**Background**

Car parks, depots and campuses want regular patrols at night without a guard on every round. We are a specialist maker of mobile machinery and sell through dealers, who set up and service each machine. We need a wheeled security patrol robot for paved ground: it finds its own way, sends live pictures and returns to its dock to charge.

**Goals**

- Drive at 1.6 m/s on the level, turn on the spot, climb a 15 degree ramp and mount a 40 mm step.
- Look out from a camera height of at least 1.0 m. Pan at least 300 degrees; tilt from 5 degrees below level to 25 above.
- Patrol for 3.5 hours on a charge.
- Stop when either end touches something. Hold on the ramp without power, yet let a keyholder roll it away.

**Constraints**

- At most 850 mm long and 550 mm wide, for pedestrian gates. Under 1,000 mm high in transport, for dealers' vans.
- 55 kg, so that two people can lift it.
- Stand a 50 N sideways push at camera height, on level ground.
- IP55, outdoors all year.
- 25.6 V supply, continuous draw up to 640 W.
- Our navigation software needs a 16-line lidar: 103 mm in diameter, 72 mm high, held by a central 1/4-20 screw and two 4 mm pins 88.9 mm apart. It needs a clear view ahead and to both sides.
- Our dock touches two contacts, 70 mm apart and 150 mm above the ground, and gives 10 A.
- 100 robots a year, at a factory cost of about 14,000 US dollars.
- Dedicated tooling is accepted only where it pays back at this volume. Two fitters with hand tools do the final assembly.

# The design

**What the ramp, the step and the gate ask**

I add up the mass by groups as I go, and it comes to about 61 kg, or 598 N. That is over the limit, so I size everything for 61 kg. The ramp pulls back with 598 x sin 15° = 155 N. On wheels of 180 mm diameter that is 155 x 0.09 / 2 = 7.0 N m a side, say 7.5 with rolling resistance. Turning on the spot scrubs the tyres and asks an estimated 15 N m a side for a moment.

**Four driven wheels from two motors**

Two driven wheels with free wheels at the other end would be cheapest, but they fail at the step. A free pair of 180 mm wheels carrying 299 N needs a push of 299 x 74.8 / 50 = 447 N to mount 40 mm. The driven pair grips with only about 240 N. All four wheels must pull.

A motor at each wheel doubles the reducers, brakes and drivers, which the cost aim can't carry. So each side has one 250 W servo on a 15:1 right-angle reducer, and two toothed belts pass its torque to that side's wheels at 1:1.

- Rated torque: 0.8 x 15 x 0.8 = 9.6 N m a side, against 7.5 on the ramp. The peak is 25.
- Speed: the output is held to 191 rpm, which gives 1.8 m/s.
- Brake: 0.5 x 15 / 0.75 = 10 N m a side, against 7.0 to hold on the ramp. With 0.6 N m it would be 12, and a robot of 55 kg would stop at 2 x 12 / 0.09 / 540 = 0.49 g, at which it tips with the head up.
- Draw on the ramp at full speed: 2 x 7.5 x 20 rad/s = 300 W at the wheels, about 470 W at the battery, and some 100 W for the electronics.

**Arms that swing on the drive axis**

If an arm swings anywhere but on the drive axis, its belt slackens or tightens as the wheel moves. Both arms of a side therefore ride on one steel sleeve, and the drive shaft runs through it. The wheels move 18 mm up and 12 mm down before rubber-sleeved posts stop the arms.

The arms are milled from 6061. One design serves all four places: turned end for end, its fork meshes with its partner's. That spreads each arm's bearings to 24.5 mm, so 55 N m in a turn puts 55 / 0.0245 = 2.2 kN on each, of 4 allowed. An idler on an eccentric tensions each belt.

The belt cases are moulded in ASA. At 200 of each hand a year I estimate 42 dollars apiece with the tools, against 59 printed.

**A tub between the wheels**

Two bent rails in 2.28 mm S355, a floor, end walls and ribs are laser cut and welded. The rails' wings form the electronics deck and keep the spray below. An aluminium tub would save mass, but steel is cheaper to buy and weld, so I drew it in steel; the missed mass limit overrules that. The 122 mm wide battery stands low in the nose, between walls 129.4 mm apart. Slots in the end walls take lifting straps.

**Cameras that go up and come down**

A fixed mast with its lenses at 1.0 m would end above the 1,000 mm limit, and would keep the weight high on every ramp. I estimate that the robot tips at 0.49 g with the head up and 0.57 with it down, while the brakes can ask 0.37. So the mast lifts 300 mm, and the controller lowers it on slopes over 5 degrees.

A belt or rack hoist would need a brake. A Tr16x4 screw should hold by its own friction. The motor's 0.9 N m gives 2π x 0.9 x 0.3 / 0.004 = 424 N for a load of 70 N. The column is two square aluminium tubes, so it needs no key against turning. Acetal set screws serve as pads and are adjusted to the tubes as delivered. At full height the pads stand about 187 mm apart, and their play moves the lenses about 0.4 mm either way.

Going down, the mast follows the nut by its own weight. If a hand stops the pod, the nut runs on for up to 26 mm and the hand bears only the mast's 70 N; within that the motor must reverse. A nut running free doesn't slow the motor, so a row of Hall switches on the outer tube, 10 mm apart, follows a magnet in the mast. The controller reverses the motor when the mast lags 15 mm behind the motor's count, with 26 - 15 = 11 mm to spare. The row stands still, so it adds no lead in the column.

**Turning the head without a slip ring**

The pan range fits inside one turn, so the cables can twist through hollow shafts. Pan and tilt each have a 42 mm stepper, a steel worm and a 60-tooth bronze wheel: 0.09 x 60 x 0.4 = 2.2 N m running, against less than 1 estimated for seals and inertia. With a lead angle of 3.8 degrees the worms hold without brakes. Steel pins limit both axes.

**A skin for 100 a year**

Moulds for panels up to 660 mm long would never pay back. The large panels are vacuum formed, 3 mm thick, on simple forms: windows and windscreen from polycarbonate, the rest from ASA. Each must release in one direction, so the undercut trims round the roof are printed in PA12. Above a height of 190 mm, foam tape shuts the 1 mm seams between the body panels, and a filtered fan that draws from below keeps the bay under slight overpressure.

A formed roof is too soft to aim a lidar. The lidar stands on an aluminium bridge across two steel hoops, and the roof only closes round it.

**Touch, stop and power**

Contact edges span both ends, with 11 mm from the rubber's face to the steel bar. At 0.15 m/s, stopping at 0.4 g takes 3 mm, which leaves at most 50 ms to react. The controller therefore keeps to that speed in reverse and near obstacles. An edge blocks only its own direction, so the robot can back off. The stop button cuts the drives and drops the brakes. A key-locked knob in the tail frees them by cable.

The battery holds 25.6 x 20 = 512 Wh, or 146 W for 3.5 hours. The mast's leads hang in loops beside the column, enter through a slot and rise inside the inner tube. Glands and grommets are split, so leads go in with their plugs on.

**Building and opening it**

Arms, lift, roof, pod and head are each built on the bench, which suits two fitters. The drives go into the coated tub first, then the lift, battery and electronics from above. The electronics are tested while the frame is open; then come roof, panels and head. The stop loop is tested last, since its button sits in the roof and its reset in the tail.

There is no battery hatch. To change the battery, the dealer takes off nose, sides and electronics tray; with the lidar's cap off, the roof slides up the raised mast, and the head stays in place. I accept that for a depot job.

**Check against the brief**

The model below still lacks the aluminium tub and the battery heater that I call for in this list; both hold up its release.

- Size: met; 750 x 470 mm, about 780 long when the turned head reaches out behind, and 923 mm high at the worst tilt.
- Mass of 55 kg: missed, at about 61 kg. The steel frame is one of the heaviest groups. The tub must be aluminium after all, at a higher cost; its sheet, its strength where welding softens it beside the pivots, and whether it saves the whole 6 kg, have to be worked out. So do the tipping limits: at 55 kg the brakes ask 0.37 x 61 / 55 = 0.41 g, which has to stay below them.
- Speed: met on paper, 1.8 m/s. Ramp and turning on the spot: met on paper, 9.6 N m rated against 7.5, and 25 peak against 15.
- 40 mm step: to be tested. I estimate 17.5 N m a side of 25. If one wheel alone grips at peak, its belt sees 25 / 0.0318 = 785 N. That has to be set against the belt maker's limit before release; if it is too much, the belt must be wider or the peak lower.
- Camera height: met, 1,154 mm. The robot keeps to 0.5 m/s with the mast up. Above that speed, and on slopes over 5 degrees, the lenses ride at 854 mm, short of the 1.0 m; whether that will do is still to be asked of the buyer.
- Pan and tilt: met; 352 degrees between the stops, and 12 down to 32 up.
- Sideways push: met on the level; 50 x 1.154 = 58 N m against 598 x 0.185 = 111, or 55 x 9.81 x 0.185 = 100 once the mass is down to 55 kg.
- 3.5 hours: to be tested. With some 100 W for the electronics, 146 - 100 = 46 W is left for driving on average; if it takes more, the pack must grow.
- 25.6 V: met. 640 W: about 570 estimated, to be tested.
- IP55: to be tested. The floor's two 8 mm drains and the front wall's air slots are open, and may need baffles.
- Outdoors all year: open. A LiFePO4 pack must not be charged below 0 °C, so it needs a heater, which isn't in the model yet.
- Stop on touch: to be tested. With the head turned, the cameras stand 780 - 750 = 30 mm behind the rear edge and would touch first. The controller therefore turns the head to face forward before it reverses, which gives up the side view meanwhile; even at the worst tilt the cameras then end 366 - 309 = 57 mm inside the edge. Holding on the ramp: met on paper, 10 N m against 7.0. Rolling away by key: provided; the push it takes through the reducers is to be tested.
- Lidar: its mount and view ahead and to the sides are met. The mast shadows about 25 degrees behind, which sonars in the tail watch.
- Dock: contact positions met; a 15 A fuse takes its 10 A.
- Cost: not costed; parts and labour have to be added up against the 14,000 dollars. Two motors, formed panels and the moulded belt cases serve it; the aluminium tub adds to it.
- Volume, tooling and labour: large moulds are avoided, and the units are built on the bench.

design.py (build123d, millimetres) builds the pieces and their assembly, and ends with product, the parts list, where each made piece names the folder of its shop programs. Part 1 of 5:

FILE: design.py
"""Wheeled security patrol robot: x forward, y to its left, z up, origin on the floor between the wheels."""
import functools
import math

from build123d import *


# ---------------------------------------------------------------- body sizes
SKIN = 3  # wall of the formed shells
BOND, BEDDING = 0.2, 0.5  # adhesive line, sealant under the shroud
SEAM = 1  # gap between two panels
TAPE, LIP, LIP_GAP = 1.5, 4, 0.6  # foam tape in a seam, free; the lip behind a panel's top edge
GASKET, GASKET_GAP, FOAM, FOAM_GAP = 1, 0.8, 4, 2.7  # rubber and foam, each free and squeezed
SILL_Z, CREASE_Z = 75, 213
# Half plans of the body: z, tail x, tail corner, side rear, side middle y, side front, cheek, nose corner, nose x
BODY_PLANS = [
    (65, -322, (-314, 156), (-282, 195), 203, (265, 198), (295, 174), (311, 136), 323),
    (100, -338, (-330, 172), (-299, 216), 224, (276, 219), (314, 197), (331, 152), 343),
    (CREASE_Z, -348, (-341, 180), (-324, 224), 235, (281, 229), (322, 205), (339, 158), 351),
    (470, -306, (-301, 138), (-290, 176), 186, (254, 181), (282, 160), (292, 130), 304)]
BODY_MITRES = [(0, 1.24), (0.35, 1), (0, 1.01), (0, 1.02)]  # each level's rise and set-back for 1 of wall
# Half plans of the roof's skirt: z, tail x, tail corner, side rear, side middle y, brow corner, brow x
COWL_PLANS = [
    (300, -334, (-327, 166), (-312, 208), 218, (312, 211), 333),
    (386, -320, (-314, 152), (-301, 192), 202, (312, 194), 333),
    (400, -340, (-334, 160), (-322, 188), 199, (312, 191), 333),
    (490, -356, (-350, 146), (-338, 171), 182, (312, 174), 333)]
BODY_CORNER, COWL_CORNER = 22, 14
ROOF_ROWS = [(-370, 414, 434), (-270, 434, 455), (-150, 447, 468), (-25, 449, 472), (100, 438, 464), (220, 419, 447), (350, 388, 408)]  # x, z at the edge, z in the middle
ROOF_HALF, ROOF_SEAM_X, ROOF_TAIL_X = 183, -196, -322
# Facets of the lidar plinth and its spine: a point on each, its outward normal
SPINE_Z, SPINE_RISE, PLINTH_Z = 486, 0.08, 487
PLINTH_FACETS = [((0, 0, SPINE_Z), (-SPINE_RISE, 0, 1)), ((0, 0, PLINTH_Z), (0, 0, 1)), ((163, 0, PLINTH_Z), (1, 0, 1)), ((162, 72, PLINTH_Z), (0.62, 0.5, 1)),
                 ((100, 78, 486), (-0.035, 0.48, 1)), ((-280, 0, 464), (-0.7, 0, 1))]
PANEL_SEAM_Y = 194  # the sides meet nose and tail here
WAIST = [(-360, 309), (-233, 315), (-135, 378), (-85, 378), (268, 309), (330, 258)]  # top edge of a side shell
SHOULDER = [(-360, 310), (-233, 316), (-98, 411), (270, 387), (335, 390)]  # lower edge of the roof's skirt
COWL_SEAM = [(ROOF_SEAM_X, 500), (ROOF_SEAM_X, 408), (-140, 367)]
PILLAR_X = 275  # side window meets windscreen
SKIRT_SOLID_X = 296  # the channel over the skirt's rib ends here, and the front corner is solid
ARCHES = [[(63, 40), (81, 190), (241, 188), (298, 40)], [(-293, 40), (-274, 188), (-138, 192), (-70, 40)]]
ARCH_LIP_Y, ARCH_CORNER, ARCH_BEVEL = 213, 6, 5
ARCH_FLARE = [(60, 6), (102, 5), (116, -6)]  # z, flare of each leg: the lip ends above the sill
SCOOP = [(104, 226), (CREASE_Z, 223), (335, 214)]  # door hollow: z, y of its floor
SCOOP_X, SCOOP_RUN = (-78, 30), (2.9, 1.3)  # ends of the floor; run of each bevel for 1 of depth
MARKERS = [(162, 225, 116), (-212, 229, 100)]  # x, z, length
MARKER_H = 11
NOSE_TOP = [(0, 236), (146, 240), (200, 277)]  # half of the nose's top edge: y, z
BEVEL_W, BEVEL_DEEP, BEVEL_FADE = 8, 1.8, 20  # bevel under the glazing; it fades out before the seam of side and nose
SIDE_BEVEL, NOSE_BEVEL = (-160, 306), 188  # its ends along x and y
LAMP = [(56, 238.5), (146, 241), (192, 272.5), (176, 273), (143, 253), (71, 249)]
NOSE_PANEL = [(84, 50), (84, 110), (72, 165), (77, 204)]  # half outlines of the two steps in the nose
NOSE_FLAP = [(70, 50), (63, 143)]
NOSE_STEPS = (5.5, 9)
SONAR_AT, SONAR_BOSS_D = (344, 155, 200), 34
SONAR_NOTCH = (19, 16)  # depth and width of the notch for each in the shelf behind the nose
SCREEN_TOP = (403, 385)  # z in the middle and at y = 200
GLASS_IN, GLASS_LAP = SKIN + BOND, 12
STOP_X, STOP_PAD_D, STOP_KNOB, STOP_STROKE = 255, 50, (32, 6), 4
ANTENNA_X = -124
LIDAR_X, LIDAR_Z, LIDAR_D, LIDAR_H = 78, 479, 103, 72
LIDAR_SKIRT = (111, 8)  # diameter and height of the band under the cap; its 4 of wall for the set screws
LIDAR_LEAD = (-8, 6.5)  # x at which its lead drops through the roof, height of its gland
COLLAR_TAIL_X = -47  # the collar's tail ends in a land 1.2 high
MAST_X, MAST_TOP = -215, 659
SHROUD_FOOT, SHROUD_TOP, SHROUD_BOLT = 58, 46, 45  # half widths
MAST_HOLE = 76
BUMPER_Z, BUMPER_ARM_Y = 98, 122
DOCK_Z = 150
SWITCH_AT = (105, 234)  # y, z in the tail; the fan is in the middle, the speaker opposite
RESET_Y = 56  # reset button in the tail; the brake release is opposite
TAIL_SONAR_AT, TAIL_BOSS_D = (-339, 60, 283), 24  # the dock's receiver lies between the two sonars
HOOP_X, HOOP_HALF, HOOP_TOP, HOOP_W = (205, -90), 156, 412, 40
ROOF_BOLT_Z = (378, 398)
SPOILER_HALF, TAIL_SILL_Z = 150, 87
END_HALF = PANEL_SEAM_Y - SEAM / 2
SHROUD_BOLTS = [(MAST_X + a * SHROUD_BOLT, b * SHROUD_BOLT) for a in (1, -1) for b in (1, -1)]
LAMP_AT, LAMP_LEDS, LAMP_DEEP = (108, 245), (-30, -15, 0, 15, 30), 24  # y, z of each night lamp's LED bar, the LEDs along it, its heat sink
MICROPHONE_X, MICROPHONE_Y = 323, 46

# ---------------------------------------------------------------- chassis sizes
SEAT, JOURNAL, PLATED = 0.01, 0.008, 0.05  # bearing bores M7, journals k5; a slip fit before its zinc
STEEL, PLATE, BEND_R = 2.28, 3.04, 3  # frame sheet, bracket sheet, inside radius
RAIL_X, RAIL_Y, WING_Y, DECK_Z, FLOOR_Z = 290, 67, 200, 270, 75
FLOOR_TOP = FLOOR_Z + STEEL
END_WALL_Y, END_WALL_TOP, END_FLANGE_X, END_BOLT_X = 145, 190, 322, 308
SIDE_BOLT_Y, END_BOLT_Y, QUARTER_BOLT = 192, 80, (-278, 174)
SIDE_BOLT_AT = [(266, 148), (70, SIDE_BOLT_Y), (-68, SIDE_BOLT_Y), (-275, SIDE_BOLT_Y)]  # a driver passes the tyres to each
STRAP_SLOT = (108, 160)  # y, z in each end wall
RIB_X, RIB_TOP, STIFFENER_Z, STIFFENER_W, TONGUE_HALF = 63, 200, 178, 24, 16  # they box in the wall round each pivot
SPLASH_T, SPLASH_GAP, SHELF_T, GROMMET = 1.21, 0.8, 2, 12
SHELF_LEAD, MARKER_LEAD = (303, -172), (166, 232)  # grommets: x, y in a shelf; y, z in a rear splash plate
HOOP_BOLT_Y, HOOP_FOOT_Y, BRIDGE_BOLT_Y = 172, 182, 32
TRAY_X, TRAY_Y, TRAY_FEET, MOUNT_H = (66, 290), 145, [(85, 122), (275, 122)], 15
TRAY_TOP = DECK_Z + MOUNT_H + PLATE
BOARD_AT, BOARD_SIZE, BOARD_PITCH, BOARD_POST = (205, 130), (110, 70), (100, 60), 12
DRIVER_AT, DRIVER_SIZE, DRIVER_SOCKETS = (0, 114), (96, 62, 36), 7
BATTERY_X, BATTERY_SIZE = 174, (184, 122, 160)
MODULES = {"Computer": ((142, -40), (122, 150, 52), 7), "Router": ((132, 78), (84, 70, 28), 6), "Converter": ((250, 72), (44, 66, 32), 4),
           "Contactor": ((252, -5), (44, 44, 46), 4), "Safety relay": ((252, -75), (52, 44, 54), 12), "Lidar box": ((150, 130), (70, 26, 28), 3)}  # middle, size, sockets
EAR = 7  # from a module's wall to its screw
BUMPER_X = (384, 366)  # front, rear

# ---------------------------------------------------------------- running gear
WHEEL_X, WHEEL_D, TYRE_Y, TYRE_W, RIM_D, CAP_D = 175, 180, 163, 44, 100, 40
TYRE_RING, TYRE_DISH = (132, 118), 6  # diameters and depth of the sunk ring in the outer wall
HUB_Y = 159  # the rim's hub reaches in through the belt guard
ARM_L, ARM_W, ARM_R, ARM_Y = 180, 42, 27, 96
EYE_W, EYE_GAP = 7, 3.5  # the two arms' forks mesh like a hinge, a ball bearing in each eye
EYES = (-ARM_W / 2, EYE_GAP)  # the floating bearing, the locating one
EYE_LIP, EYE_LAND, SNAP_GROOVE = (44, 2), 3, (48.2, 1.6)  # bore and width of the lip on one side of the locating bearing; a snap ring SB 47 on the other
ARM_DROP = math.degrees(math.acos(WHEEL_X / ARM_L))
PIVOT_Z = WHEEL_D / 2 + ARM_L * math.sin(math.radians(ARM_DROP))
ARM_RANGE = (-4, 6)  # 12 down and 18 up at the wheel
STOP_R, STOP_D, POST_D, POST_L = 62, 22, 15.875, 21
SHOCK_EAR, SHOCK_TOP, SPRING_L = (115, 42), (110, 249), 62
SPRING_OUTER, SPRING_WIRE = 32, 3.5
JOURNAL_D, EYE_D, EYE_LEAD, SLEEVE_FLANGE, SLEEVE_END = 35, 47, 47.1, 6, 122.5
PULLEY_TEETH, BELT_TEETH, BELT_PITCH, BELT_W = 40, 113, 5, 15  # HTD 5M
PULLEY_Y, PULLEY_W, PULLEY_HUB, DRIVE_PULLEY = 123, 20, 8, (124, 158)  # the wheel's is flanged, the drive's is not
BELT_Y = (PULLEY_Y + PULLEY_W / 2, HUB_Y - PULLEY_W / 2)  # leading arm, trailing arm
IDLER_AT, IDLER_THROW, IDLER_W = (85, 21), 5, 16  # the eccentric's screw on the arm; the idler is as large as the pulleys
AXLE_D, AXLE_Y, SPACER_L, NUT_Y, AXLE_THREAD = 20, 79, 10, 194, 21
CASE_R, CASE_WALL, CASE_TOP, CASE_CUT = 37.5, 2.5, 160, (93, -69)  # belt case; the cuts leave room for its partner with both arms pressed into their stops
CASE_DRAFT, CASE_FLARE, CASE_DRAIN = 1, 0.4, 12
CASE_SHUT_OFF, CASE_SET_BACK = 3.5, 1.9  # lean of the open end and the drain, where core meets cavity; the end stands so far back at the rim
CASE_BOLT, LID_BOLTS, LID_T = (116, 20.5), [(42, 19), (42, -19), (ARM_L + 41.5, 0)], 1.52  # the last screw's head lies in the rim's hollow
REDUCER_W, REDUCER_OFFSET, REDUCER_FLANGE, MOTOR_PCD = 63, 30, 55, 70
REDUCER_FACE, REDUCER_SPIGOT, REDUCER_PCD = 29, 55, 65  # size 030 output face: four M6 round a 55 h8 spigot
PILOT_D, PILOT_L, REDUCER_SHIM = 57.8, 4.7, 2.66  # the sleeve's ring that centres on it; the spacer that keeps the motor off the wall
REDUCER_Y = RAIL_Y - STEEL - REDUCER_SHIM - REDUCER_FACE
MOTOR_L, BRAKE_L, ENCODER_L = 92, 36, 24
DRIVE_RATIO = 15

# ---------------------------------------------------------------- lift
STROKE, LEAD = 300, 4
OUTER_TUBE, INNER_TUBE, TUBE_WALL, TUBE_R = 63.5, 50.8, 3.175, 4
FOOT_DECK, FOOT_X, FOOT_HALF, FOOT_SPIGOT = (100, 106), (-46, 103), 36, 128
FOOT_BOLTS = [(x, y) for x in (FOOT_X[0] + 7, FOOT_X[1] - 7) for y in (-26, 26)]
GEAR_MODULE, GEAR_TEETH, GEAR_BACKLASH, GEAR_Z = 1.5, 38, 0.12, 83
GEAR_GAP = GEAR_MODULE * GEAR_TEETH
LIFT_BEARING_Z, OUTER_TOP, INNER_Z, SLIDER_Z, NUT_Z = 108, 646, (160, 748), 138, 128
FOOT_SCREW_Z, GUIDE_SCREW_Z, TUBE_SCREW_IN, TUBE_SCREW_Y = 118, OUTER_TOP - 10, 11, 13
YOKE_BOLT, GLAND_X, LOOP_Y = (45, 82), (72, 48), 52  # about the mast's axis
LOOP_Z = (84, 98)  # the lowest points of the two cable loops, with the mast down
END_SWITCH_X, END_SWITCH_Z = -9, INNER_Z[0] + TUBE_SCREW_IN  # middle of the switch row's head, off centre for its lead; height of the lowest switch
TUBE_PLAY, PAD_AT, PAD_L, PAD_PLAY, SLIDER_PLAY, KEY_HOLE = 0.8, 18, 8, 0.04, 0.1, 4  # the guides clear any extrusion; their screwed pads are set to it from outside
CATCH_X, CATCH_D, CATCH_L = 17.3, 5, 70  # two shoulder screws tie the slider to the nut, with 26 of lost motion
PLUG_PLAY = 0.4  # the plug enters any tube as extruded
UP_STOP, OVERRUN = 5, 1  # two screws in the outer tube meet the slider so far past the stroke

# ---------------------------------------------------------------- pod and head, about the mast's axis
POD_PLAN, POD_FOOT = [(81, 52), (30, 90), (-64, 90), (-88, 58)], [(50, 45), (43, 50), (-44, 50), (-50, 42)]  # half plans
POD_Z, POD_BEVEL = (663, 698, 752), 6  # foot, knee, rim
POD_WALL, POD_SONAR_X, POD_SONAR_Z, POD_EYES = 3.5, -17, 716, (18, 728)
POD_BOLT_X, POD_BOLT_Y = (64, -70), 38
POD_GAP, POD_TAPE = 3.6, 5  # between the pod's floor and the tube; the foam tape that fills it, free
FLASHER_AT, FLASHER_SIZE = (2, 14, 708), (48, 24)  # along the corner facet, behind it, z
PLUG_BOLT, HEAD_PLATE_Z, HEAD_PLATE = 15, 752, 6.35
BASE_Z, BASE_D, NECK_D, NECK_TOP, NECK_BLEND = 762, 142, 110, 795.2, 3
BASE_BOLTS = [(a * 58, b * 24) for a in (1, -1) for b in (1, -1)]
SCREW_RING, SCREW_RING_SEAT = (5, 1.5), (8.2, 1.15)  # bore and cord of the O-ring round each base screw; its seat in the pod's lid
PAN_PIN, PAN_PIN_R, WELL_Z, WELL_D = 3, 41, 790, 92  # two stop pins meet in a drained well under the post
DRAIN_D, DRAIN_SUNK = 4.5, 1  # the drain's bottom lies so far under the well's floor
PAN_STOP = 180 - 2 * math.degrees(math.asin(PAN_PIN / 2 / PAN_PIN_R))
POST_Z, POST_HALF, POST_X, POST_SIDE = (796, 802, 891, 895), 62, (-57, 30, 47), 7  # x: back, front corner, front
POST_BOLTS = [(x, s * (POST_HALF - POST_SIDE / 2)) for x in (-40, 20) for s in (1, -1)]
POST_PORTS, PORT_D, LID_GASKET = [(POST_X[0] + POST_SIDE / 2, 0), (POST_X[2] - POST_SIDE / 2, 0)], 6, (1.5, 1.2)  # the lid's screws in back and front; its gasket, free and squeezed
TILT_Z, TILT_WHEEL_Y, TILT_JOURNAL, BOSS_SEAT, BOSS_PCD = 854, 33, 17, 32, 42
TILT_FACE, TILT_FLOAT = POST_HALF - 0.5, 0.1  # spot faces for the bosses; room behind each bearing
RING_LEAD = (1.6, 18)  # length and angle of the lead-in for each boss's O-ring, ISO 3601-2
TILT_STOPS, TILT_PIN, WHEEL_PIN_AT, CHEEK_PIN_R = (-12, 32), 4, (19, 70), 21  # the wheel's pin (radius, degrees from upright) swings between two in the cheek
WORM_MODULE, WORM_TEETH, WORM_D, WORM_BACKLASH = 0.8, 60, 12, 0.08
WORM_GAP = (WORM_MODULE * WORM_TEETH + WORM_D) / 2
WORM_Z, WORM_REACH, WORM_PLATE, WORM_PLATE_TOP = TILT_Z - WORM_GAP, 30, 5, 847
SHIM = 0.3  # under each worm bracket
HEAD_BOARD_Z, HEAD_BOARD_BOX = 872, ((-50, 28), (-52, 25))
HEAD_BOARD_POSTS = [(18, -46), (23, 18), (-WORM_GAP - 9, WORM_PLATE / 2 - WORM_REACH)]
PAN_SENSOR_AT, PAN_SENSOR_LIFT, INDEX_R, INDEX_ANGLE = (29, 0), 10, 19.5, 258
CAMERA, CAMERA_Y, CAMERA_X, CAMERA_R, CAMERA_CAP = 88, 113, (-70, 43), 10, 4
CAMERA_BOLT, SHIELD_T, SHIELD_L, SHIELD_X, SHIELD_DROP = 37, 1.21, 126, (-5, -20), (30, 15)
WINDOW_D, LAMP_HOLES, WIPER_AT = 48, [(-21, 29), (19, 29)], (33, -25)
DARK_D, DARK_RING = 38, 0.8  # the right window is smaller, and lies in a sunk ring
BLADE, WIPER_PINS, WIPER_PIN, WIPER_LIFT = (20, 62), [(8, 6), (41, 4.6)], 2, 7  # along the wiper and over the bezel: the arm's hinge, the blade's pivot
WIPER_SPRING, WIPER_WIRE, WIPER_SEATS = 5, 0.5, (6, 11)
WIPER_SPIGOT, WIPER_EARS, WIPER_EAR_T = 8, [(0, 11), (-11, 0)], 5  # two screws clock the motor's sweep to the window


# ---------------------------------------------------------------- helpers
UP = (Align.CENTER, Align.CENTER, Align.MIN)
DOWN = (Align.CENTER, Align.CENTER, Align.MAX)
SIDE_VIEW = Plane((0, 0, 0), x_dir=(1, 0, 0), z_dir=(0, -1, 0))  # sketches in (x, z)
FRONT_VIEW = Plane.YZ  # sketches in (y, z)


def both_sides(half):
    """A half outline (across, up) with its mirror image."""
    return [*half, *((-a, b) for a, b in reversed(half) if a)]


def figure(points, radius=0.0, grow=0.0):
    """A polygon with rounded corners, grown all round."""
    if sum(a[0] * b[1] - a[1] * b[0] for a, b in zip(points, [*points[1:], points[0]])) < 0:
        points = points[::-1]
    with BuildSketch() as shape:
        Polygon(*points, align=None)
        if radius:
            fillet(shape.vertices(), radius)
        if grow:
            offset(amount=grow)
    return shape.sketch


def prism(view, shape, start=-450.0, end=450.0):
    """A sketch run square to its view."""
    with BuildPart() as solid:
        with BuildSketch(view.offset(start)):
            add(shape)
        extrude(amount=end - start)
    return solid.part


def block(x, y, z):
    """A box between pairs of coordinates."""
    with BuildPart() as solid:
        with Locations((min(x), min(y), min(z))):
            Box(abs(x[1] - x[0]), abs(y[1] - y[0]), abs(z[1] - z[0]), align=Align.MIN)
    return solid.part


def at(point, axis=(0, 0, 1), across=None):
    """The place at a point whose z runs along an axis and whose x runs across."""
    return Location(Plane(point, x_dir=across, z_dir=axis))


def seat(solid, start, way):
    """Where a line first meets a solid, and the outward normal there."""
    return min(solid.find_intersection_points(Axis(start, way)), key=lambda hit: (hit[0] - Vector(start)).length)


def grown(shape, amount):
    with BuildSketch() as larger:
        add(shape)
        offset(amount=amount)
    return larger.sketch


PITCH = {2: 0.4, 3: 0.5, 4: 0.7, 5: 0.8, 6: 1.0}
CORE = {2: 1.6, 3: 2.5, 4: 3.3, 5: 4.2, 6: 5.0}
CLEAR = {2: 2.4, 3: 3.4, 4: 4.5, 5: 5.5, 6: 6.6}
CLINCH = {3: 4.2, 4: 5.4, 5: 6.4}  # holes for self-clinching nuts and standoffs
DOWEL = 0.03  # a dowel's hole is reamed so much under


def bore(places, d, depth, lead=0.0):
    """Holes that go down from their places, with a lead-in."""
    with Locations(*places):
        Cylinder(d / 2, depth, align=DOWN, mode=Mode.SUBTRACT)
        if lead:
            Cone(d / 2, d / 2 + lead, lead, align=DOWN, mode=Mode.SUBTRACT)


def tapped(places, d, depth, blind=True):
    bore(places, d, depth)
    if blind:
        bore(places, CORE[d], depth + 3 * PITCH[d])


def pin_hole(places, d, depth):
    """Blind holes reamed for dowels, with the drill's point."""
    bore(places, d - DOWEL, depth)
    with Locations(*(place * Pos(0, 0, -depth) for place in places)):
        Cone(0, (d - DOWEL) / 2, 0.3 * d, align=DOWN, mode=Mode.SUBTRACT)


def sunk(places, d, depth):
    """Clearance holes, countersunk for ISO 10642 heads."""
    bore(places, CLEAR[d], depth, 1.12 * d - CLEAR[d] / 2)


def turned(outside, inside=(), lead=0.5, z=0.0):
    """A round body from (diameter, length) steps up the z axis; standing edges get the lead-in chamfer."""
    def run(steps):
        points, level = [], z
        for d, length in steps:
            points += [(d / 2, level), (d / 2, level + length)]
            level += length
        return points

    total = sum(length for _, length in outside)
    ring = run(outside) + run(inside or [(0, total)])[::-1]
    profile = []
    for a, b, c in zip(ring[-1:] + ring, ring, ring[1:] + ring[:1]):
        before, after = Vector(b) - Vector(a), Vector(c) - Vector(b)
        size = lead if min(before.length, after.length) >= 2 * lead + 0.2 else 0
        if size and b[0] > 0 and before.cross(after).Z > 0:
            profile += [Vector(b) - before.normalized() * size, Vector(b) + after.normalized() * size]
        else:
            profile.append(Vector(b))
    with BuildPart() as body:
        with BuildSketch(Plane.XZ):
            Polygon(*((p.X, p.Y) for p in profile), align=None)
        revolve(axis=Axis.Z)
    return body.part


def flatted(d, flat, z, start=None):
    """A round shaft with a flat on its +x side, from start on."""
    with BuildPart() as shaft:
        add(turned([(d, z[1] - z[0])], lead=0, z=z[0]))
        add(block((flat, d), (-d, d), start or z), mode=Mode.SUBTRACT)
    return shaft.part


def folded(line, t, radius=BEND_R):
    """The section of a sheet whose middle follows a line of square bends."""
    points = [Vector(p) for p in line]
    normals = [Vector(0, 0, 1).cross((b - a).normalized()) for a, b in zip(points, points[1:])]
    mitres = [normals[0], *(a + b for a, b in zip(normals, normals[1:])), normals[-1]]
    sides = [[p + m * s * t / 2 for p, m in zip(points, mitres)] for s in (-1, 1)]
    with BuildSketch() as section:
        Polygon(*((p.X, p.Y) for p in sides[0] + sides[1][::-1]), align=None)
        for k in range(1, len(points) - 1):
            left = normals[k - 1].cross(normals[k]).Z > 0
            for side, r in ((sides[left], radius), (sides[not left], radius + t)):
                fillet(section.vertices().sort_by_distance(side[k])[0], r)
    return section.sketch


def teeth(module, count, backlash):
    """Involute outline, 20 degrees, with a tooth on the x axis."""
    pitch, angle = module * count / 2, math.radians(20)
    base, root, tip = pitch * math.cos(angle), pitch - 1.25 * module, pitch + module
    involute = lambda r: math.tan(a := math.acos(min(1, base / r))) - a
    half = lambda r: (math.pi * module / 2 - backlash) / (2 * pitch) + involute(pitch) - involute(r)
    point = lambda r, k, s: (r * math.cos(a := 2 * math.pi * k / count + s * half(r)), r * math.sin(a))
    with BuildSketch() as outline:
        with BuildLine():
            for k in range(count):
                ThreePointArc(*(point(r, k, -1) for r in (root, pitch, tip)))
                Line(point(tip, k, -1), point(tip, k, 1))
                ThreePointArc(*(point(r, k, 1) for r in (tip, pitch, root)))
                Line(point(root, k, 1), point(root, k + 1, -1))
        make_face()
    return outline.sketch


def key_seat(d, width, length, z):
    """DIN 6885 seat on the +x side of a shaft."""
    with BuildSketch(Plane.YZ.offset(d / 2 - KEY_DEPTH[width])) as slot:
        with Locations((0, z)):
            SlotOverall(length, width, rotation=90)
    extrude(slot.sketch, amount=width, mode=Mode.SUBTRACT)


def keyway(d, width, z):
    """DIN 6885 way through a hub, on the +x side."""
    return block((0, d / 2 + width - KEY_DEPTH[width] + 0.3), (-width / 2, width / 2), z)


KEY_DEPTH = {5: 3, 6: 3.5}


# ---------------------------------------------------------------- the body's surfaces; inset is the depth under the outside
def plan(z, tail, sides, nose, corner, inset):
    """One level of a lofted body: bowed tail, flanks and nose with straight facets between."""
    tail_corner, rear, middle, *front = sides
    with BuildSketch(Plane.XY.offset(z)) as level:
        with BuildLine():
            for s in (1, -1):
                a, b, *c = [(x, s * y) for x, y in (tail_corner, rear, *front)]
                Line(a, b)
                ThreePointArc(b, (0, s * middle), c[0])
                if len(c) > 1:
                    Polyline(*c)
            for (x, y), tip in ((tail_corner, tail), (front[-1], nose)):
                ThreePointArc((x, -y), (tip, 0), (x, y))
        make_face()
        fillet(level.vertices(), corner)
        if inset:
            offset(amount=-inset)
    return level.sketch


@functools.cache
def skin(inset):
    with BuildPart() as body:
        loft([plan(z + inset * rise, tail, sides, nose, BODY_CORNER, inset * slant)
              for (z, tail, *sides, nose), (rise, slant) in zip(BODY_PLANS, BODY_MITRES)], ruled=True)
    return body.part


@functools.cache
def cowl(inset):
    with BuildPart() as body:
        loft([plan(z, tail, sides, nose, COWL_CORNER, inset) for z, tail, *sides, nose in COWL_PLANS], ruled=True)
    return body.part


@functools.cache
def dome(inset):
    """All that lies under the crowned roof."""
    half, floor = 230, 290
    with BuildPart() as body:
        for x, edge, middle in ROOF_ROWS:
            low = middle - (middle - edge) * (half / 187) ** 2 - inset * 1.05
            with BuildSketch(Plane.YZ.offset(x)):
                with BuildLine():
                    ThreePointArc((-half, low), (0, middle - inset * 1.02), (half, low))
                    Polyline((half, low), (half, floor), (-half, floor), (-half, low))
                make_face()
        loft()
    return body.part


@functools.cache
def stop_place():
    point, normal = seat(dome(0), (STOP_X, 0, 600), (0, 0, -1))
    return at(point + normal, normal, (0, 1, 0))


def on_spine(x, y=0.0, depth=0.0):
    """A place on the flat top of the spine, or that deep under it."""
    return at((x, y, SPINE_Z + SPINE_RISE * x), PLINTH_FACETS[0][1], (1, 0, SPINE_RISE)) * Pos(0, 0, -depth)


@functools.cache
def roof_form(inset):
    with BuildPart() as plinth:
        add(block((-330, 260), (-200, 200), (400, 520)))
        for (x, y, z), (a, b, c) in PLINTH_FACETS:
            for s in (1, -1) if b else (1,):
                split(bisect_by=Plane((x, s * y, z), z_dir=(a, s * b, c)).offset(-inset), keep=Keep.BOTTOM)
    with BuildPart() as body:
        add(dome(inset))
        add(plinth.part)
        with Locations(stop_place() * Pos(0, 0, -inset)):  # flat pad for the stop button
            Cone(STOP_PAD_D / 2 + 20, STOP_PAD_D / 2, 8, align=DOWN)
    return body.part


@functools.cache
def side_form(inset):
    """The left flank with its arches and door hollow."""
    with BuildPart() as body:
        add(skin(inset))
        for arch in ARCHES:
            loft([SIDE_VIEW.offset(-y) * figure(arch, ARCH_CORNER, inset + grow)
                  for y, grow in ((ARCH_LIP_Y - inset, 0), (250 - inset, 3))], ruled=True, mode=Mode.SUBTRACT)
            x = (arch[1][0] + arch[2][0]) / 2
            point, normal = seat(skin(0), (x, 400, 150), (0, -1, 0))
            face = Plane(point, x_dir=(normal.Y, -normal.X, 0), z_dir=-normal)
            loft([face.offset(depth) * figure([(a - x, b - 150) for a, b in arch], ARCH_CORNER, ARCH_BEVEL - depth + inset * math.sqrt(2))
                  for depth in (8, -6)], ruled=True, mode=Mode.SUBTRACT)
        ends = (SCOOP_X[0] - inset * 0.17, SCOOP_X[1] + inset * 0.34)
        loft([Plane.XY.offset(z) * figure([(ends[0], y - inset), (ends[1], y - inset), (ends[1] + 20 * SCOOP_RUN[1], y - inset + 20), (ends[0] - 20 * SCOOP_RUN[0], y - inset + 20)])
              for z, y in SCOOP], ruled=True, mode=Mode.SUBTRACT)
    return body.part


@functools.cache
def nose_form(inset):
    """The nose with its stepped panel and the two sensor bosses."""
    x, y, z = SONAR_AT
    with BuildPart() as boss:
        Cone(SONAR_BOSS_D / 2 + 7 - inset * 0.75, SONAR_BOSS_D / 2 - inset * 0.75, 24, align=DOWN)
        fillet(boss.edges().sort_by(Axis.Z)[-1], max(SKIN + 1 - inset, 0.5))
    with BuildPart() as body:
        add(skin(inset))
        lean = (BODY_PLANS[2][-1] - BODY_PLANS[1][-1]) / (CREASE_Z - BODY_PLANS[1][0])
        face = Plane((BODY_PLANS[2][-1] - lean * CREASE_Z, 0, 0), x_dir=(0, 1, 0), z_dir=(1, 0, -lean))
        for half, depth in ((NOSE_PANEL, NOSE_STEPS[0]), (NOSE_FLAP, NOSE_STEPS[1])):
            loft([face.offset(rise - depth - inset) * figure(both_sides(half), 8, inset * 0.36 + rise * 1.2) for rise in (0, 14)], ruled=True, mode=Mode.SUBTRACT)
        with Locations(*(at((x - inset, s * y, z), (1, 0, 0)) for s in (1, -1))):
            add(boss.part)
    return body.part


# ---------------------------------------------------------------- trim lines of the formed shells, seen along their pull
def side_trim():
    with BuildSketch() as trim:
        add(figure([(-360, SILL_Z), (330, SILL_Z), *WAIST[::-1]]))
        for arch in ARCHES:
            add(figure(arch, ARCH_CORNER), mode=Mode.SUBTRACT)
            legs = [[(a[0] + (b[0] - a[0]) * (z - a[1]) / (b[1] - a[1]) + s * out, z) for z, out in ARCH_FLARE] for a, b, s in ((arch[0], arch[1], -1), (arch[3], arch[2], 1))]
            add(figure(legs[0] + legs[1][::-1], 3), mode=Mode.SUBTRACT)
        for x, z, length in MARKERS:
            with Locations((x, z)):
                SlotOverall(length + 1, MARKER_H + 1.5, mode=Mode.SUBTRACT)
    return trim.sketch


def window_trim():
    """Its tail runs on behind the side shell."""
    low, high = [(x, z - GLASS_LAP) for x, z in WAIST[1:5]], [(x, z - SEAM) for x, z in SHOULDER[1:4]]
    with BuildSketch() as trim:
        add(figure([*low, (PILLAR_X, low[-1][1]), (PILLAR_X, high[-1][1]), *high[::-1]]))
    return trim.sketch


def bumper_slots():
    with BuildSketch() as slots:
        with Locations(*((s * BUMPER_ARM_Y, BUMPER_Z + 3.5) for s in (1, -1))):
            SlotOverall(46, 11)
    return slots.sketch


def nose_trim():
    with BuildSketch() as trim:
        add(figure([(200, SILL_Z), *both_sides(NOSE_TOP[::-1]), (-200, SILL_Z)]))
        add(bumper_slots(), mode=Mode.SUBTRACT)
        with Locations(*((s * SONAR_AT[1], SONAR_AT[2]) for s in (1, -1))):
            Circle(10, mode=Mode.SUBTRACT)
    return trim.sketch


def tail_trim():
    with BuildSketch() as trim:
        add(figure(both_sides([(200, TAIL_SILL_Z), (200, WAIST[0][1])])))
        add(bumper_slots(), mode=Mode.SUBTRACT)
        with Locations((0, DOCK_Z)):
            RectangleRounded(124, 44, 5, mode=Mode.SUBTRACT)
        with Locations(SWITCH_AT):
            Circle(22, mode=Mode.SUBTRACT)
        with Locations(*((s * RESET_Y, SWITCH_AT[1]) for s in (1, -1))):
            Circle(15, mode=Mode.SUBTRACT)
        with Locations((-SWITCH_AT[0], SWITCH_AT[1])), GridLocations(0, 12, 1, 5):  # sound
            SlotOverall(60, 6, mode=Mode.SUBTRACT)
        with Locations((0, TAIL_SONAR_AT[2])), GridLocations(TAIL_SONAR_AT[1], 0, 3, 1):
            Circle(TAIL_BOSS_D / 2 + 0.5, mode=Mode.SUBTRACT)
    return trim.sketch


def under_brow(gap=0.0):
    middle, edge = SCREEN_TOP
    with BuildSketch() as room:
        with BuildLine():
            ThreePointArc((-200, edge + gap), (0, middle + gap), (200, edge + gap))
            Polyline((200, edge + gap), (230, edge + gap), (230, 200), (-230, 200), (-230, edge + gap), (-200, edge + gap))
        make_face()
    return room.sketch


def screen_trim():
    low = [(0, NOSE_TOP[0][1] - GLASS_LAP), (150, NOSE_TOP[1][1] - GLASS_LAP), (200, 263), (220, 290)]
    with BuildSketch() as trim:
        add(under_brow())
        add(figure([(220, 420), *both_sides(low[::-1]), (-220, 420)]), mode=Mode.INTERSECT)
        with Locations(*((s * LAMP_AT[0] + y, LAMP_AT[1]) for s in (1, -1) for y in LAMP_LEDS)):  # each LED looks through
            Circle(3.5, mode=Mode.SUBTRACT)
    return trim.sketch


def roof_trim(front):
    corner, tip = COWL_PLANS[2][5][0], COWL_PLANS[2][6]
    with BuildSketch() as trim:
        with BuildLine():
            ThreePointArc((corner + 1.5, -ROOF_HALF), (tip, 0), (corner + 1.5, ROOF_HALF))
            ThreePointArc((ROOF_TAIL_X - 6, -160), (ROOF_TAIL_X - 13, 0), (ROOF_TAIL_X - 6, 160))
            for s in (1, -1):
                Polyline((corner + 1.5, s * ROOF_HALF), (ROOF_SEAM_X, s * ROOF_HALF), (ROOF_TAIL_X + 4, s * (ROOF_HALF - 5)), (ROOF_TAIL_X - 6, s * 160))
        make_face()
        if front is not None:
            with Locations((ROOF_SEAM_X + (SEAM if front else -SEAM) / 2, 0)):
                Rectangle(600, 500, align=(Align.MIN if front else Align.MAX, Align.CENTER), mode=Mode.INTERSECT)
            with Locations((MAST_X, 0)):
                RectangleRounded(MAST_HOLE, MAST_HOLE, 6, mode=Mode.SUBTRACT)
            with Locations((LIDAR_X, 0)):
                Circle(LIDAR_D / 2 + 2.5, mode=Mode.SUBTRACT)
                SlotCenterPoint((LIDAR_LEAD[0] / 2 - LIDAR_X / 2, 0), (0, 0), 16, mode=Mode.SUBTRACT)  # for its lead, under the collar's tail
    return trim.sketch


# ---------------------------------------------------------------- formed shells
def shell(form, view, trim, room, depth=0.0):
    """A sheet on a form, trimmed to an outline and to a box."""
    with BuildPart() as sheet:
        add(form(depth) & room)
        add(form(depth + SKIN), mode=Mode.SUBTRACT)
        add(prism(view, trim, -600, 600), mode=Mode.INTERSECT)
    return sheet.part


def bevel_wedges(front, steps=10):
    """What is routed off along each stretch of the nose's top edge, or of the left side's."""
    *edge, beyond = map(Vector, NOSE_TOP if front else [(SIDE_BEVEL[0], WAIST[2][1]), *WAIST[3:]])
    end, along, out = (NOSE_BEVEL, FRONT_VIEW.x_dir, FRONT_VIEW.z_dir) if front else (SIDE_BEVEL[1], SIDE_VIEW.x_dir, -SIDE_VIEW.z_dir)
    edge.append(edge[-1] + (beyond - edge[-1]) * (end - edge[-1].X) / (beyond.X - edge[-1].X))
    if front:
        edge[:0] = [Vector(-p.X, p.Y) for p in edge[:0:-1]]

    def section(p):
        lift = (BEVEL_DEEP + 0.2) * max(0, 1 - (end - abs(p.X)) / BEVEL_FADE) ** 2
        top, foot = (seat(skin(0), along * p.X + out * 500 + Vector(0, 0, p.Y - down), -out)[0] + out * (lift - deep) for down, deep in ((0, BEVEL_DEEP), (BEVEL_W, 0)))
        over = (top - foot) / 3
        return Wire.make_polygon([top + over, foot - over, top + over + out * 10])

    return [Solid.make_loft([section(a + (b - a) * k / steps) for k in range(steps + 1)]) for a, b in zip(edge, edge[1:])]


def bevelled(sheet, front):
    wedges = bevel_wedges(front)
    with BuildPart() as panel:
        add(sheet)
        for wedge in wedges:
            add(wedge, mode=Mode.SUBTRACT)
    return panel.part


def mirrored(part):
    with BuildPart() as other:
        add(part.mirror(Plane.XZ))
    return other.part


@functools.cache
def make_side_shell_left():
    return bevelled(shell(side_form, SIDE_VIEW, side_trim(), block((-400, 400), (PANEL_SEAM_Y + SEAM / 2, 260), (0, 420))), front=False)


def make_side_shell_right():
    return mirrored(make_side_shell_left())


@functools.cache
def make_window_left():
    return shell(skin, SIDE_VIEW, window_trim(), block((-400, 400), (150, 260), (250, 440)), GLASS_IN)


def make_window_right():
    return mirrored(make_window_left())


def make_nose():
    return bevelled(shell(nose_form, FRONT_VIEW, nose_trim(), block((240, 400), (-END_HALF, END_HALF), (0, 420))), front=True)


def make_tail():
    return shell(skin, FRONT_VIEW, tail_trim(), block((-400, -240), (-END_HALF, END_HALF), (0, 420)))


def make_windscreen():
    return shell(skin, FRONT_VIEW, screen_trim(), block((PILLAR_X + SEAM, 400), (-260, 260), (215, 440)), GLASS_IN)


def roof(front):
    with BuildPart() as panel:
        add(shell(roof_form, Plane.XY, roof_trim(front), block((-360, 340), (-200, 200), (370, 520))))
        with Locations(*(on_spine(*p) for p in SHROUD_BOLTS)):
            Cylinder(4.5 / 2, 20, mode=Mode.SUBTRACT)
        with Locations(stop_place()):  # 22 mm panel hole, IEC 60947-5-1
            Cylinder(22.5 / 2, 20, mode=Mode.SUBTRACT)
        with Locations(on_spine(ANTENNA_X)):
            Cylinder(12.5 / 2, 20, mode=Mode.SUBTRACT)
    return panel.part


def make_roof_front():
    return roof(True)


def make_roof_rear():
    return roof(False)


# ---------------------------------------------------------------- printed trims of the roof
@functools.cache
def roof_skirt():
    """The band round the roof, with a ledge that the roof panels are bonded on and a rib along its foot."""
    above = lambda lift: prism(SIDE_VIEW, figure([*((x, z + lift) for x, z in SHOULDER), (335, 500), (-360, 500)]))
    with BuildPart() as band:
        add(cowl(0) & dome(0))
        add((cowl(SKIN) & dome(2 * SKIN + BOND)) & (above(4) & block((-400, SKIRT_SOLID_X), (-260, 260), (280, 520))), mode=Mode.SUBTRACT)
        add(cowl(8) & dome(2 * SKIN + BOND), mode=Mode.SUBTRACT)
        add(prism(Plane.XY, grown(roof_trim(None), SEAM / 2), 300, 520) - dome(SKIN + BOND), mode=Mode.SUBTRACT)
        add(block((-305, 340), (-HOOP_HALF - 1, HOOP_HALF + 1), (280, 520)), mode=Mode.SUBTRACT)
        add(above(0), mode=Mode.INTERSECT)
    return band.part


def layer(outer, inner):
    """What lies between two depths under the body's skin."""
    return skin(outer) - skin(inner)


def skirt_edge(low, high):
    """A band between two heights over the skirt's lower edge."""
    return prism(SIDE_VIEW, figure([*((x, z + low) for x, z in SHOULDER), *((x, z + high) for x, z in SHOULDER[::-1])]))


def panel_lip(depth, room):
    """Hangs from the skirt behind a panel whose inside lies at that depth, and backs it."""
    with BuildPart() as lip:
        add(layer(1.5, depth + LIP_GAP + LIP) & room & skirt_edge(-9, 3.6))
        add(skirt_edge(-10, 0.4) - skin(depth + LIP_GAP), mode=Mode.SUBTRACT)
    return lip.part


def before_seam(gap):
    return prism(SIDE_VIEW, figure([*((x + gap, z) for x, z in COWL_SEAM), (340, COWL_SEAM[-1][1]), (340, 500)]))


@functools.cache
def make_shoulder_left():
    with BuildPart() as trim:
        add(roof_skirt() & before_seam(SEAM / 2) & block((-250, 340), (0, 260), (300, 500)))
        add(prism(FRONT_VIEW, under_brow(SEAM), SHOULDER[3][0]), mode=Mode.SUBTRACT)
        add(panel_lip(GLASS_IN + SKIN, block((HOOP_X[1] + 20, HOOP_X[0] - 20), (150, 260), (300, 500))))
        for x, z in zip(HOOP_X, ROOF_BOLT_Z):  # lugs for the hoops
            add(block((x - 14, x + 14), (HOOP_HALF, HOOP_HALF + 8), (z - 9, 470)) & dome(SKIN + 1))
            with Locations(at((x, HOOP_HALF + 4, z), (0, 1, 0))):
                Cylinder(5.5 / 2, 10, mode=Mode.SUBTRACT)
    return trim.part


def make_shoulder_right():
    return mirrored(make_shoulder_left())


@functools.cache
def make_quarter_left():
    with BuildPart() as trim:
        add(roof_skirt() & block((-400, -140), (SPOILER_HALF + SEAM / 2, 260), (300, 500)))
        add(before_seam(-SEAM / 2), mode=Mode.SUBTRACT)
        x, y = QUARTER_BOLT  # a leg holds the roof's tail down on the wing
        add(prism(FRONT_VIEW, figure([(y - 8, DECK_Z), (y + 8, DECK_Z), (y + 8, 319), (230, 319), (230, 380), (y + 16, 380), (y - 8, 325)]), x - 7, x + 7)
            & (cowl(1.5) + block((x - 7, x + 7), (y - 8, y + 8), (DECK_Z, 319))))
        bore([at((x, y, DECK_Z), (0, 0, -1))], 5, 8)
    return trim.part


def make_quarter_right():
    return mirrored(make_quarter_left())


@functools.cache
def make_seam_bead_left():
    """Sealant in the roof's cross seam, which lies over the boards."""
    with BuildPart() as bead:
        add(cowl(0.5) & roof_form(0.5) & block((-220, -130), (MAST_HOLE / 2 + 2, 260), (300, 500)))
        add(prism(SIDE_VIEW, figure([*SHOULDER, (335, 500), (-360, 500)])), mode=Mode.INTERSECT)
        add(cowl(SKIN) & roof_form(SKIN), mode=Mode.SUBTRACT)
        add(before_seam((BOND - SEAM) / 2) - before_seam((SEAM - BOND) / 2), mode=Mode.INTERSECT)
    return bead.part


def make_seam_bead_right():
    return mirrored(make_seam_bead_left())


def make_spoiler():
    half = SPOILER_HALF + (SEAM - BOND) / 2  # bonded to both quarters
    with BuildPart() as trim:
        add(roof_skirt() & block((-400, -290), (-half, half), (300, 500)))
        add(panel_lip(SKIN, block((-400, -290), (10 - SPOILER_HALF, SPOILER_HALF - 10), (290, 330))))
    return trim.part


def make_brow():
    with BuildPart() as strip:
        add(cowl(0) & dome(SKIN + BOND) & block((280, 340), (-HOOP_HALF - 0.5, HOOP_HALF + 0.5), (380, 440)))
        add(prism(FRONT_VIEW, under_brow(SEAM)), mode=Mode.SUBTRACT)
        add(Pos(-32, 0, 0) * cowl(0), mode=Mode.SUBTRACT)
        back = GLASS_IN + SKIN + LIP_GAP  # a lip backs the windscreen's top edge
        add(layer(back, back + LIP) & block((280, 340), (-120, 120), (388, SCREEN_TOP[0] + 7)) & dome(SKIN + 1))
        for s in (1, -1):  # ways for the microphones' leads
            add(block((280, MICROPHONE_X + 1.5), (s * MICROPHONE_Y - 1.5, s * MICROPHONE_Y + 1.5), (400, SCREEN_TOP[0] + 3)), mode=Mode.SUBTRACT)
    return strip.part


# ---------------------------------------------------------------- foam tape on the panels' edges, drawn free; it shuts every seam above the wheel wells
def tape(depth, *rooms):
    with BuildPart() as strip:
        add(layer(depth, depth + SKIN) & rooms[0])
        for room in rooms[1:]:
            add(room, mode=Mode.INTERSECT)
    return strip.part


@functools.cache
def make_window_seal_left():
    return tape(GLASS_IN, block((WAIST[1][0], PILLAR_X), (150, 260), (290, 440)), skirt_edge(-SEAM, TAPE - SEAM))


@functools.cache
def make_waist_seal_left():
    return tape(0, block((-400, WAIST[1][0]), (PANEL_SEAM_Y + SEAM / 2, 260), (290, 330)), skirt_edge(-SEAM, TAPE - SEAM))


@functools.cache
def make_pillar_seal_left():
    return tape(GLASS_IN, block((PILLAR_X + (SEAM - TAPE) / 2, PILLAR_X + (SEAM + TAPE) / 2), (150, 260), (WAIST[4][1] - GLASS_LAP, SCREEN_TOP[1])))


def upright_tape(end, top):
    return tape(0, block((end * 240, end * 400), (PANEL_SEAM_Y - TAPE / 2, PANEL_SEAM_Y + TAPE / 2), (END_WALL_TOP, top)))


@functools.cache
def make_nose_seal_left():
    return upright_tape(1, LAMP[2][1] - 7)


@functools.cache
def make_tail_seal_left():
    return upright_tape(-1, WAIST[0][1])


def make_window_seal_right():
    return mirrored(make_window_seal_left())


def make_waist_seal_right():
    return mirrored(make_waist_seal_left())


def make_pillar_seal_right():
    return mirrored(make_pillar_seal_left())


def make_nose_seal_right():
    return mirrored(make_nose_seal_left())


def make_tail_seal_right():
    return mirrored(make_tail_seal_left())


def make_screen_seal():
    return tape(GLASS_IN, block((PILLAR_X + (SEAM + TAPE) / 2, 400), (-260, 260), (370, 420)), prism(FRONT_VIEW, under_brow(TAPE)) - prism(FRONT_VIEW, under_brow(), -500, 500))


def make_spoiler_seal():
    return tape(0, block((-400, -240), (-END_HALF, END_HALF), (WAIST[0][1], 330)), skirt_edge(-10, 1))


# ---------------------------------------------------------------- battens bonded inside the shells
def batten(form, room, foot_top, bolts, *tongues):
    """A strip that follows the shell, on a foot with brass inserts."""
    with BuildPart() as strip:
        add(form(SKIN + BOND / 2) & room)
        add(form(GLASS_IN + 3.5) & block((-400, 400), (-260, 260), (foot_top, 500)), mode=Mode.SUBTRACT)
        for tongue in tongues:
            add(tongue)
        bore([at(p, (0, 0, -1)) for p in bolts], 5, 12)
    return strip.part


SIDE_BOLTS = [(x, y, DECK_Z) for x, y in SIDE_BOLT_AT]

END_BOLTS = [[(end * END_BOLT_X, s * END_BOLT_Y, END_WALL_TOP) for s in (1, -1)] for end in (1, -1)]
CARRIER_X, FAN_PAD, FAN_BOLTS = -324, 5, list(GridLocations(50, 50, 2, 2))
TAIL_EYES = [at((TAIL_SONAR_AT[0], s * TAIL_SONAR_AT[1], TAIL_SONAR_AT[2]), (-1, 0, 0), (0, 1, 0)) for s in (1, 0, -1)]  # sonar, dock receiver, sonar


@functools.cache
def make_side_batten_left():
    """It also closes the gap between wing and shell, as far as the windscreen."""
    x, y = SIDE_BOLT_AT[0]
    tongue = block((x - 14, PILLAR_X - SEAM), (y - 8, SIDE_BOLT_Y), (DECK_Z, DECK_Z + 8))
    return batten(side_form, block((-RAIL_X, PILLAR_X - SEAM), (SIDE_BOLT_Y - 8, 240), (DECK_Z, DECK_Z + 24)), DECK_Z + 8, SIDE_BOLTS, tongue)


def make_side_batten_right():
    return mirrored(make_side_batten_left())


def shelf(end):
    """Closes the nose (1) or the tail (-1) at the top of the end wall, on each side of its batten."""
    with BuildPart() as plate:
        add(skin(SKIN + SPLASH_GAP) & block((end * (RAIL_X + 0.5), end * 360), (-240, 240), (END_WALL_TOP, END_WALL_TOP + SHELF_T)))
        add(block((end * (END_BOLT_X - 7), end * 360), (-119, 119), (0, 300)), mode=Mode.SUBTRACT)
        bore([Pos(end * SHELF_LEAD[0], SHELF_LEAD[1], END_WALL_TOP + SHELF_T)], GROMMET, SHELF_T)
    return plate.part


def make_nose_batten():
    (x, y, z), (deep, wide) = SONAR_AT, SONAR_NOTCH
    with BuildPart() as strip:
        add(batten(nose_form, block((END_BOLT_X - 8, 360), (-120, 120), (END_WALL_TOP, END_WALL_TOP + 21)), END_WALL_TOP + 8, END_BOLTS[0]))
        add(shelf(1))
        for s in (1, -1):
            add(block((x - deep, x), (s * y - wide / 2, s * y + wide / 2), (END_WALL_TOP, z)), mode=Mode.SUBTRACT)
    return strip.part


def make_tail_batten():
    """Switches and speaker shut pockets behind the tail's openings, which drain through them. The fan's pocket lies behind the closed skin, and draws from below."""
    (y, z), face = SWITCH_AT, lambda y: at((CARRIER_X, y, SWITCH_AT[1]), (1, 0, 0), (0, 1, 0))
    with BuildPart() as carrier:
        add(skin(SKIN + BOND / 2) & block((-360, CARRIER_X), (-140, 140), (END_WALL_TOP, z + 34)))
        add(block((CARRIER_X - 2, 8 - END_BOLT_X), (-120, 120), (END_WALL_TOP, END_WALL_TOP + 8)))
        add(shelf(-1))
        tip, half, level = TAIL_SONAR_AT
        add(skin(SKIN + BOND / 2) & block((-360, CARRIER_X), (-half - 16, half + 16), (z, level + 16)))
        with Locations(*TAIL_EYES):  # level seats in the leaning tail
            Cylinder(TAIL_BOSS_D / 2, CARRIER_X - tip, align=DOWN)
        bore(TAIL_EYES, 20, CARRIER_X - tip)
        for span, foot in (((-137, -38), z - 28), ((-35, 35), END_WALL_TOP), ((38, 137), z - 28)):
            add(block((-360, CARRIER_X - 4), span, (foot, z + 31)), mode=Mode.SUBTRACT)
        bore([at(p, (0, 0, -1)) for p in END_BOLTS[1]], 5, 8)
        bore([face(y)], 22.6, 4)
        bore([face(-y)], 44, 4)
        bore([face(RESET_Y)], 16.5, 4)
        bore([face(-RESET_Y)], 10.5, 4)
        add(face(0) * square(60, (0, FAN_PAD)))
        bore([face(0) * Pos(0, 0, FAN_PAD)], 56, FAN_PAD + 2)  # the filter's seat
        bore([face(0)], 50, 4)
        bore([face(0) * Pos(0, 0, FAN_PAD) * p for p in FAN_BOLTS], 2.2, FAN_PAD + 4)
    return carrier.part


def make_dock_block():
    with BuildPart() as body:
        with BuildSketch():
            RectangleRounded(120, 40, 4)
        extrude(amount=DOCK_L)
        with BuildSketch():
            with GridLocations(72, 0, 2, 1):
                RectangleRounded(42, 32, 3)
        extrude(amount=DOCK_L - 8, mode=Mode.SUBTRACT)
        bore([Pos(x, y, DOCK_L) for x, y in DOCK_STUDS], 8.3, 8)  # brass sleeves carry the terminals' pressure
        bore([Pos(0, y, DOCK_L) for y in DOCK_BOLTS], 5.5, DOCK_L)
        bore([Pos(0, y, DOCK_L) for y in DOCK_BOLTS], 10, DOCK_L - 8)
    return body.part


DOCK_L, DOCK_BOLTS, CONTACT_T = 54, (-10, 10), 4.76
DOCK_STUDS = [(s * 35 + d, 0) for s in (1, -1) for d in (-11, 11)]


def make_charging_contact():
    with BuildPart() as plate:
        with BuildSketch():
            RectangleRounded(42, 30, 3)
        extrude(amount=CONTACT_T)
        sunk([Pos(x, 0, CONTACT_T) for x in (-11, 11)], 4, CONTACT_T)
    return plate.part


# ---------------------------------------------------------------- lamps, mast shroud, lidar trim, bumpers
@functools.cache
def make_night_lamp_left():
    """Clear cover over the row of LEDs; it carries their light on round the corner."""
    with BuildPart() as lens:
        add((skin(0.3) & prism(FRONT_VIEW, figure(LAMP, 1), 280)) - skin(GLASS_IN - BOND))
    return lens.part


def make_night_lamp_right():
    return mirrored(make_night_lamp_left())


def make_marker_lens(length):
    """z = 0 lies on the inside of the shell."""
    with BuildPart() as lens:
        with BuildSketch():
            SlotOverall(length + 10, MARKER_H + 9)
        extrude(amount=-2)
        with BuildSketch():
            SlotOverall(length - 0.4, MARKER_H - 0.6)
        extrude(amount=SKIN + 1)
        chamfer(lens.edges().group_by(Axis.Z)[-1], 0.8)
    return lens.part


def octagon(z, half, corner, inset=0.0, x=0.0):
    with BuildSketch(Plane.XY.offset(z)) as level:
        with Locations((x, 0)):
            Rectangle(2 * (half - inset), 2 * (half - inset))
        chamfer(level.vertices(), corner - 0.586 * inset)
    return level.sketch


@functools.cache
def make_shroud():
    foot, x = 455, MAST_X
    shape = lambda inset, top: Solid.make_loft([octagon(z, half, 9, inset, x).wire() for z, half in ((foot, SHROUD_FOOT + 1), (MAST_TOP, SHROUD_TOP))], True) & block((-400, 0), (-99, 99), (foot, top))
    panel = lambda grow: prism(SIDE_VIEW, figure([(x - 37, 478), (x + 37, 478), (x + 30, 580), (x - 30, 580)], 5, grow))
    with BuildPart() as cover:
        add(shape(0, MAST_TOP))
        add(panel(0) - shape(3, MAST_TOP), mode=Mode.SUBTRACT)  # sunk panel in each cheek
        add(shape(3, MAST_TOP - 4) - (panel(3) - shape(5.5, MAST_TOP)), mode=Mode.SUBTRACT)
        with BuildSketch(Plane.XY.offset(MAST_TOP)):
            with Locations((x, 0)):
                RectangleRounded(58, 58, 4)
        extrude(amount=-5, mode=Mode.SUBTRACT)
        for a, b in SHROUD_BOLTS:  # corner bosses
            add(shape(2, 484) & block((a - (a - x) / SHROUD_BOLT * 5.5, a + (a - x) / 3), (b - b / SHROUD_BOLT * 5.5, b + b / 3), (foot, 490)))
        split(bisect_by=Plane(on_spine(x, 0, -BEDDING)), keep=Keep.TOP)
        bore([on_spine(*p, -BEDDING) * Rot(180, 0, 0) for p in SHROUD_BOLTS], 5, 8)
    return cover.part


def make_shroud_bead():
    """The bed of sealant between the shroud's foot and the formed roof."""
    foot = make_shroud().faces().filter_by(Plane(on_spine(MAST_X))).sort_by(Axis.Z)[0]
    with BuildPart() as bed:
        extrude(foot, amount=BEDDING)
    return bed.part


LIDAR_RING_Z = PLINTH_Z + 7


def make_lidar_collar():
    """A drop-shaped ring that closes the roof round the lidar."""
    with BuildPart() as collar:
        for z, r, tail in ((PLINTH_Z - 6, 70, -52), (PLINTH_Z + 10, 61, -22)):
            with BuildSketch(Plane.XY.offset(z)):
                with Locations((LIDAR_X, 0)):
                    Circle(r)
                add(figure([(LIDAR_X - r * 0.26, r * 0.95), (tail, r * 0.5), (tail, -r * 0.5), (LIDAR_X - r * 0.26, -r * 0.95)]))
        loft(ruled=True)
        add(Pos(0, 0, BOND) * roof_form(0), mode=Mode.SUBTRACT)
        split(bisect_by=FRONT_VIEW.offset(COLLAR_TAIL_X), keep=Keep.TOP)
        bore([Pos(LIDAR_X, 0, PLINTH_Z + 11)], LIDAR_D + 1, 22)
        add(block((LIDAR_LEAD[0] - 8, LIDAR_X), (-8, 8), (470, LIDAR_RING_Z - 3)), mode=Mode.SUBTRACT)  # tunnel for the lidar's lead
        bore([Pos(LIDAR_X, 0, LIDAR_RING_Z + 2)], LIDAR_D + 4.8, 4)  # O-ring groove
    return collar.part


CAP_SCREWS = [p * at((LIDAR_SKIRT[0] / 2, 0, -LIDAR_SKIRT[1] / 2), (1, 0, 0)) for p in PolarLocations(0, 3, 60)]


def make_lidar_cap():
    """Three set screws in its skirt hold it on the lidar, so that it comes off before the roof."""
    inside, skirt, foot = LIDAR_D / 2 + 0.1, LIDAR_SKIRT[0] / 2, -LIDAR_SKIRT[1]
    with BuildPart() as cap:
        with BuildSketch(Plane.XZ):
            with BuildLine():
                Polyline((0, 17), (0, 11.5), (46, 11.5), (46, 3), (inside, 3), (inside, foot + 0.5), (inside + 0.5, foot), (skirt - 0.5, foot), (skirt, foot + 0.5), (skirt, 0), (69.5, 0), (70, 0.5), (70, 5))
                ThreePointArc((70, 5), (68.6, 8.2), (65.6, 9.9))
                ThreePointArc((65.6, 9.9), (48, 14.4), (30, 17))
                Line((30, 17), (0, 17))
            make_face()
        revolve(axis=Axis.Z)
        tapped(CAP_SCREWS, 4, skirt - inside + 1, blind=False)
    return cap.part


def bumper_plan(front, back):
    """The swept bar, between two depths under the bumper's face."""
    half = lambda d: [(-d, 0), (-d - 3, 172 - d * 0.3), (-38 - d * 0.86, 235 - d * 0.5)]
    return figure([*((x, -y) for x, y in half(front)[:0:-1]), *half(front), *half(back)[::-1], *((x, -y) for x, y in half(back)[1:])])


def make_bumper_bar(face):
    with BuildPart() as bar:
        with BuildSketch():
            with Locations((face, 0)):
                add(bumper_plan(11, 27))
            with Locations(*((END_BOLT_X - 9, s * BUMPER_ARM_Y) for s in (1, -1))):
                Rectangle(face - 20 - END_BOLT_X + 9, 36, align=(Align.MIN, Align.CENTER))
            Rectangle(900, 2 * 214, mode=Mode.INTERSECT)
        extrude(amount=4.76)
        tapped([Pos(END_BOLT_X, y, 4.76) for y in BUMPER_BOLT_Y], 4, 4.76, blind=False)
    return bar.part


BUMPER_BOLT_Y = [s * BUMPER_ARM_Y + d for s in (1, -1) for d in (-9, 9)]


def make_bumper_edge():
    """Contact edge, x = 0 at its face; its groove takes the bar."""
    with BuildPart() as edge:
        with BuildSketch(Plane.XY.offset(-9.5)):
            add(bumper_plan(0, 22))
            fillet([v for v in vertices() if 100 < abs(v.Y) < 200], 45)
            fillet([v for v in vertices() if abs(v.Y) > 215], 5)
        extrude(amount=24)
        chamfer(edge.edges().group_by(Axis.Z)[0] + edge.edges().group_by(Axis.Z)[-1], 3.5)
        add(prism(Plane.XY, bumper_plan(10.9, 40), -0.1, 4.86) & block((-90, 0), (-215, 215), (-1, 6)), mode=Mode.SUBTRACT)
    return edge.part


# ---------------------------------------------------------------- frame
def on_wall(x, z, y=RAIL_Y):
    """A place on the left rail's wall; its z points outward."""
    return at((x, y, z), (0, 1, 0), (1, 0, 0))


def arm_place(end):
    """A left swing arm, leading (1) or trailing (-1): x runs to the axle, y up."""
    drop = math.radians(ARM_DROP)
    return at((0, ARM_Y, PIVOT_Z), (0, -end, 0), (end * math.cos(drop), 0, -math.sin(drop)))


STOP_AT = (arm_place(1) * Pos(STOP_R, 0, 0)).position
POSTS = [on_wall(end * x, z) for x, z in ((STOP_AT.X, STOP_AT.Z), SHOCK_TOP) for end in (1, -1)]
REDUCER_BOLTS = list(PolarLocations(REDUCER_PCD / 2, 4, 45))
BOARD_HOLES = list(GridLocations(*BOARD_PITCH, 2, 2))
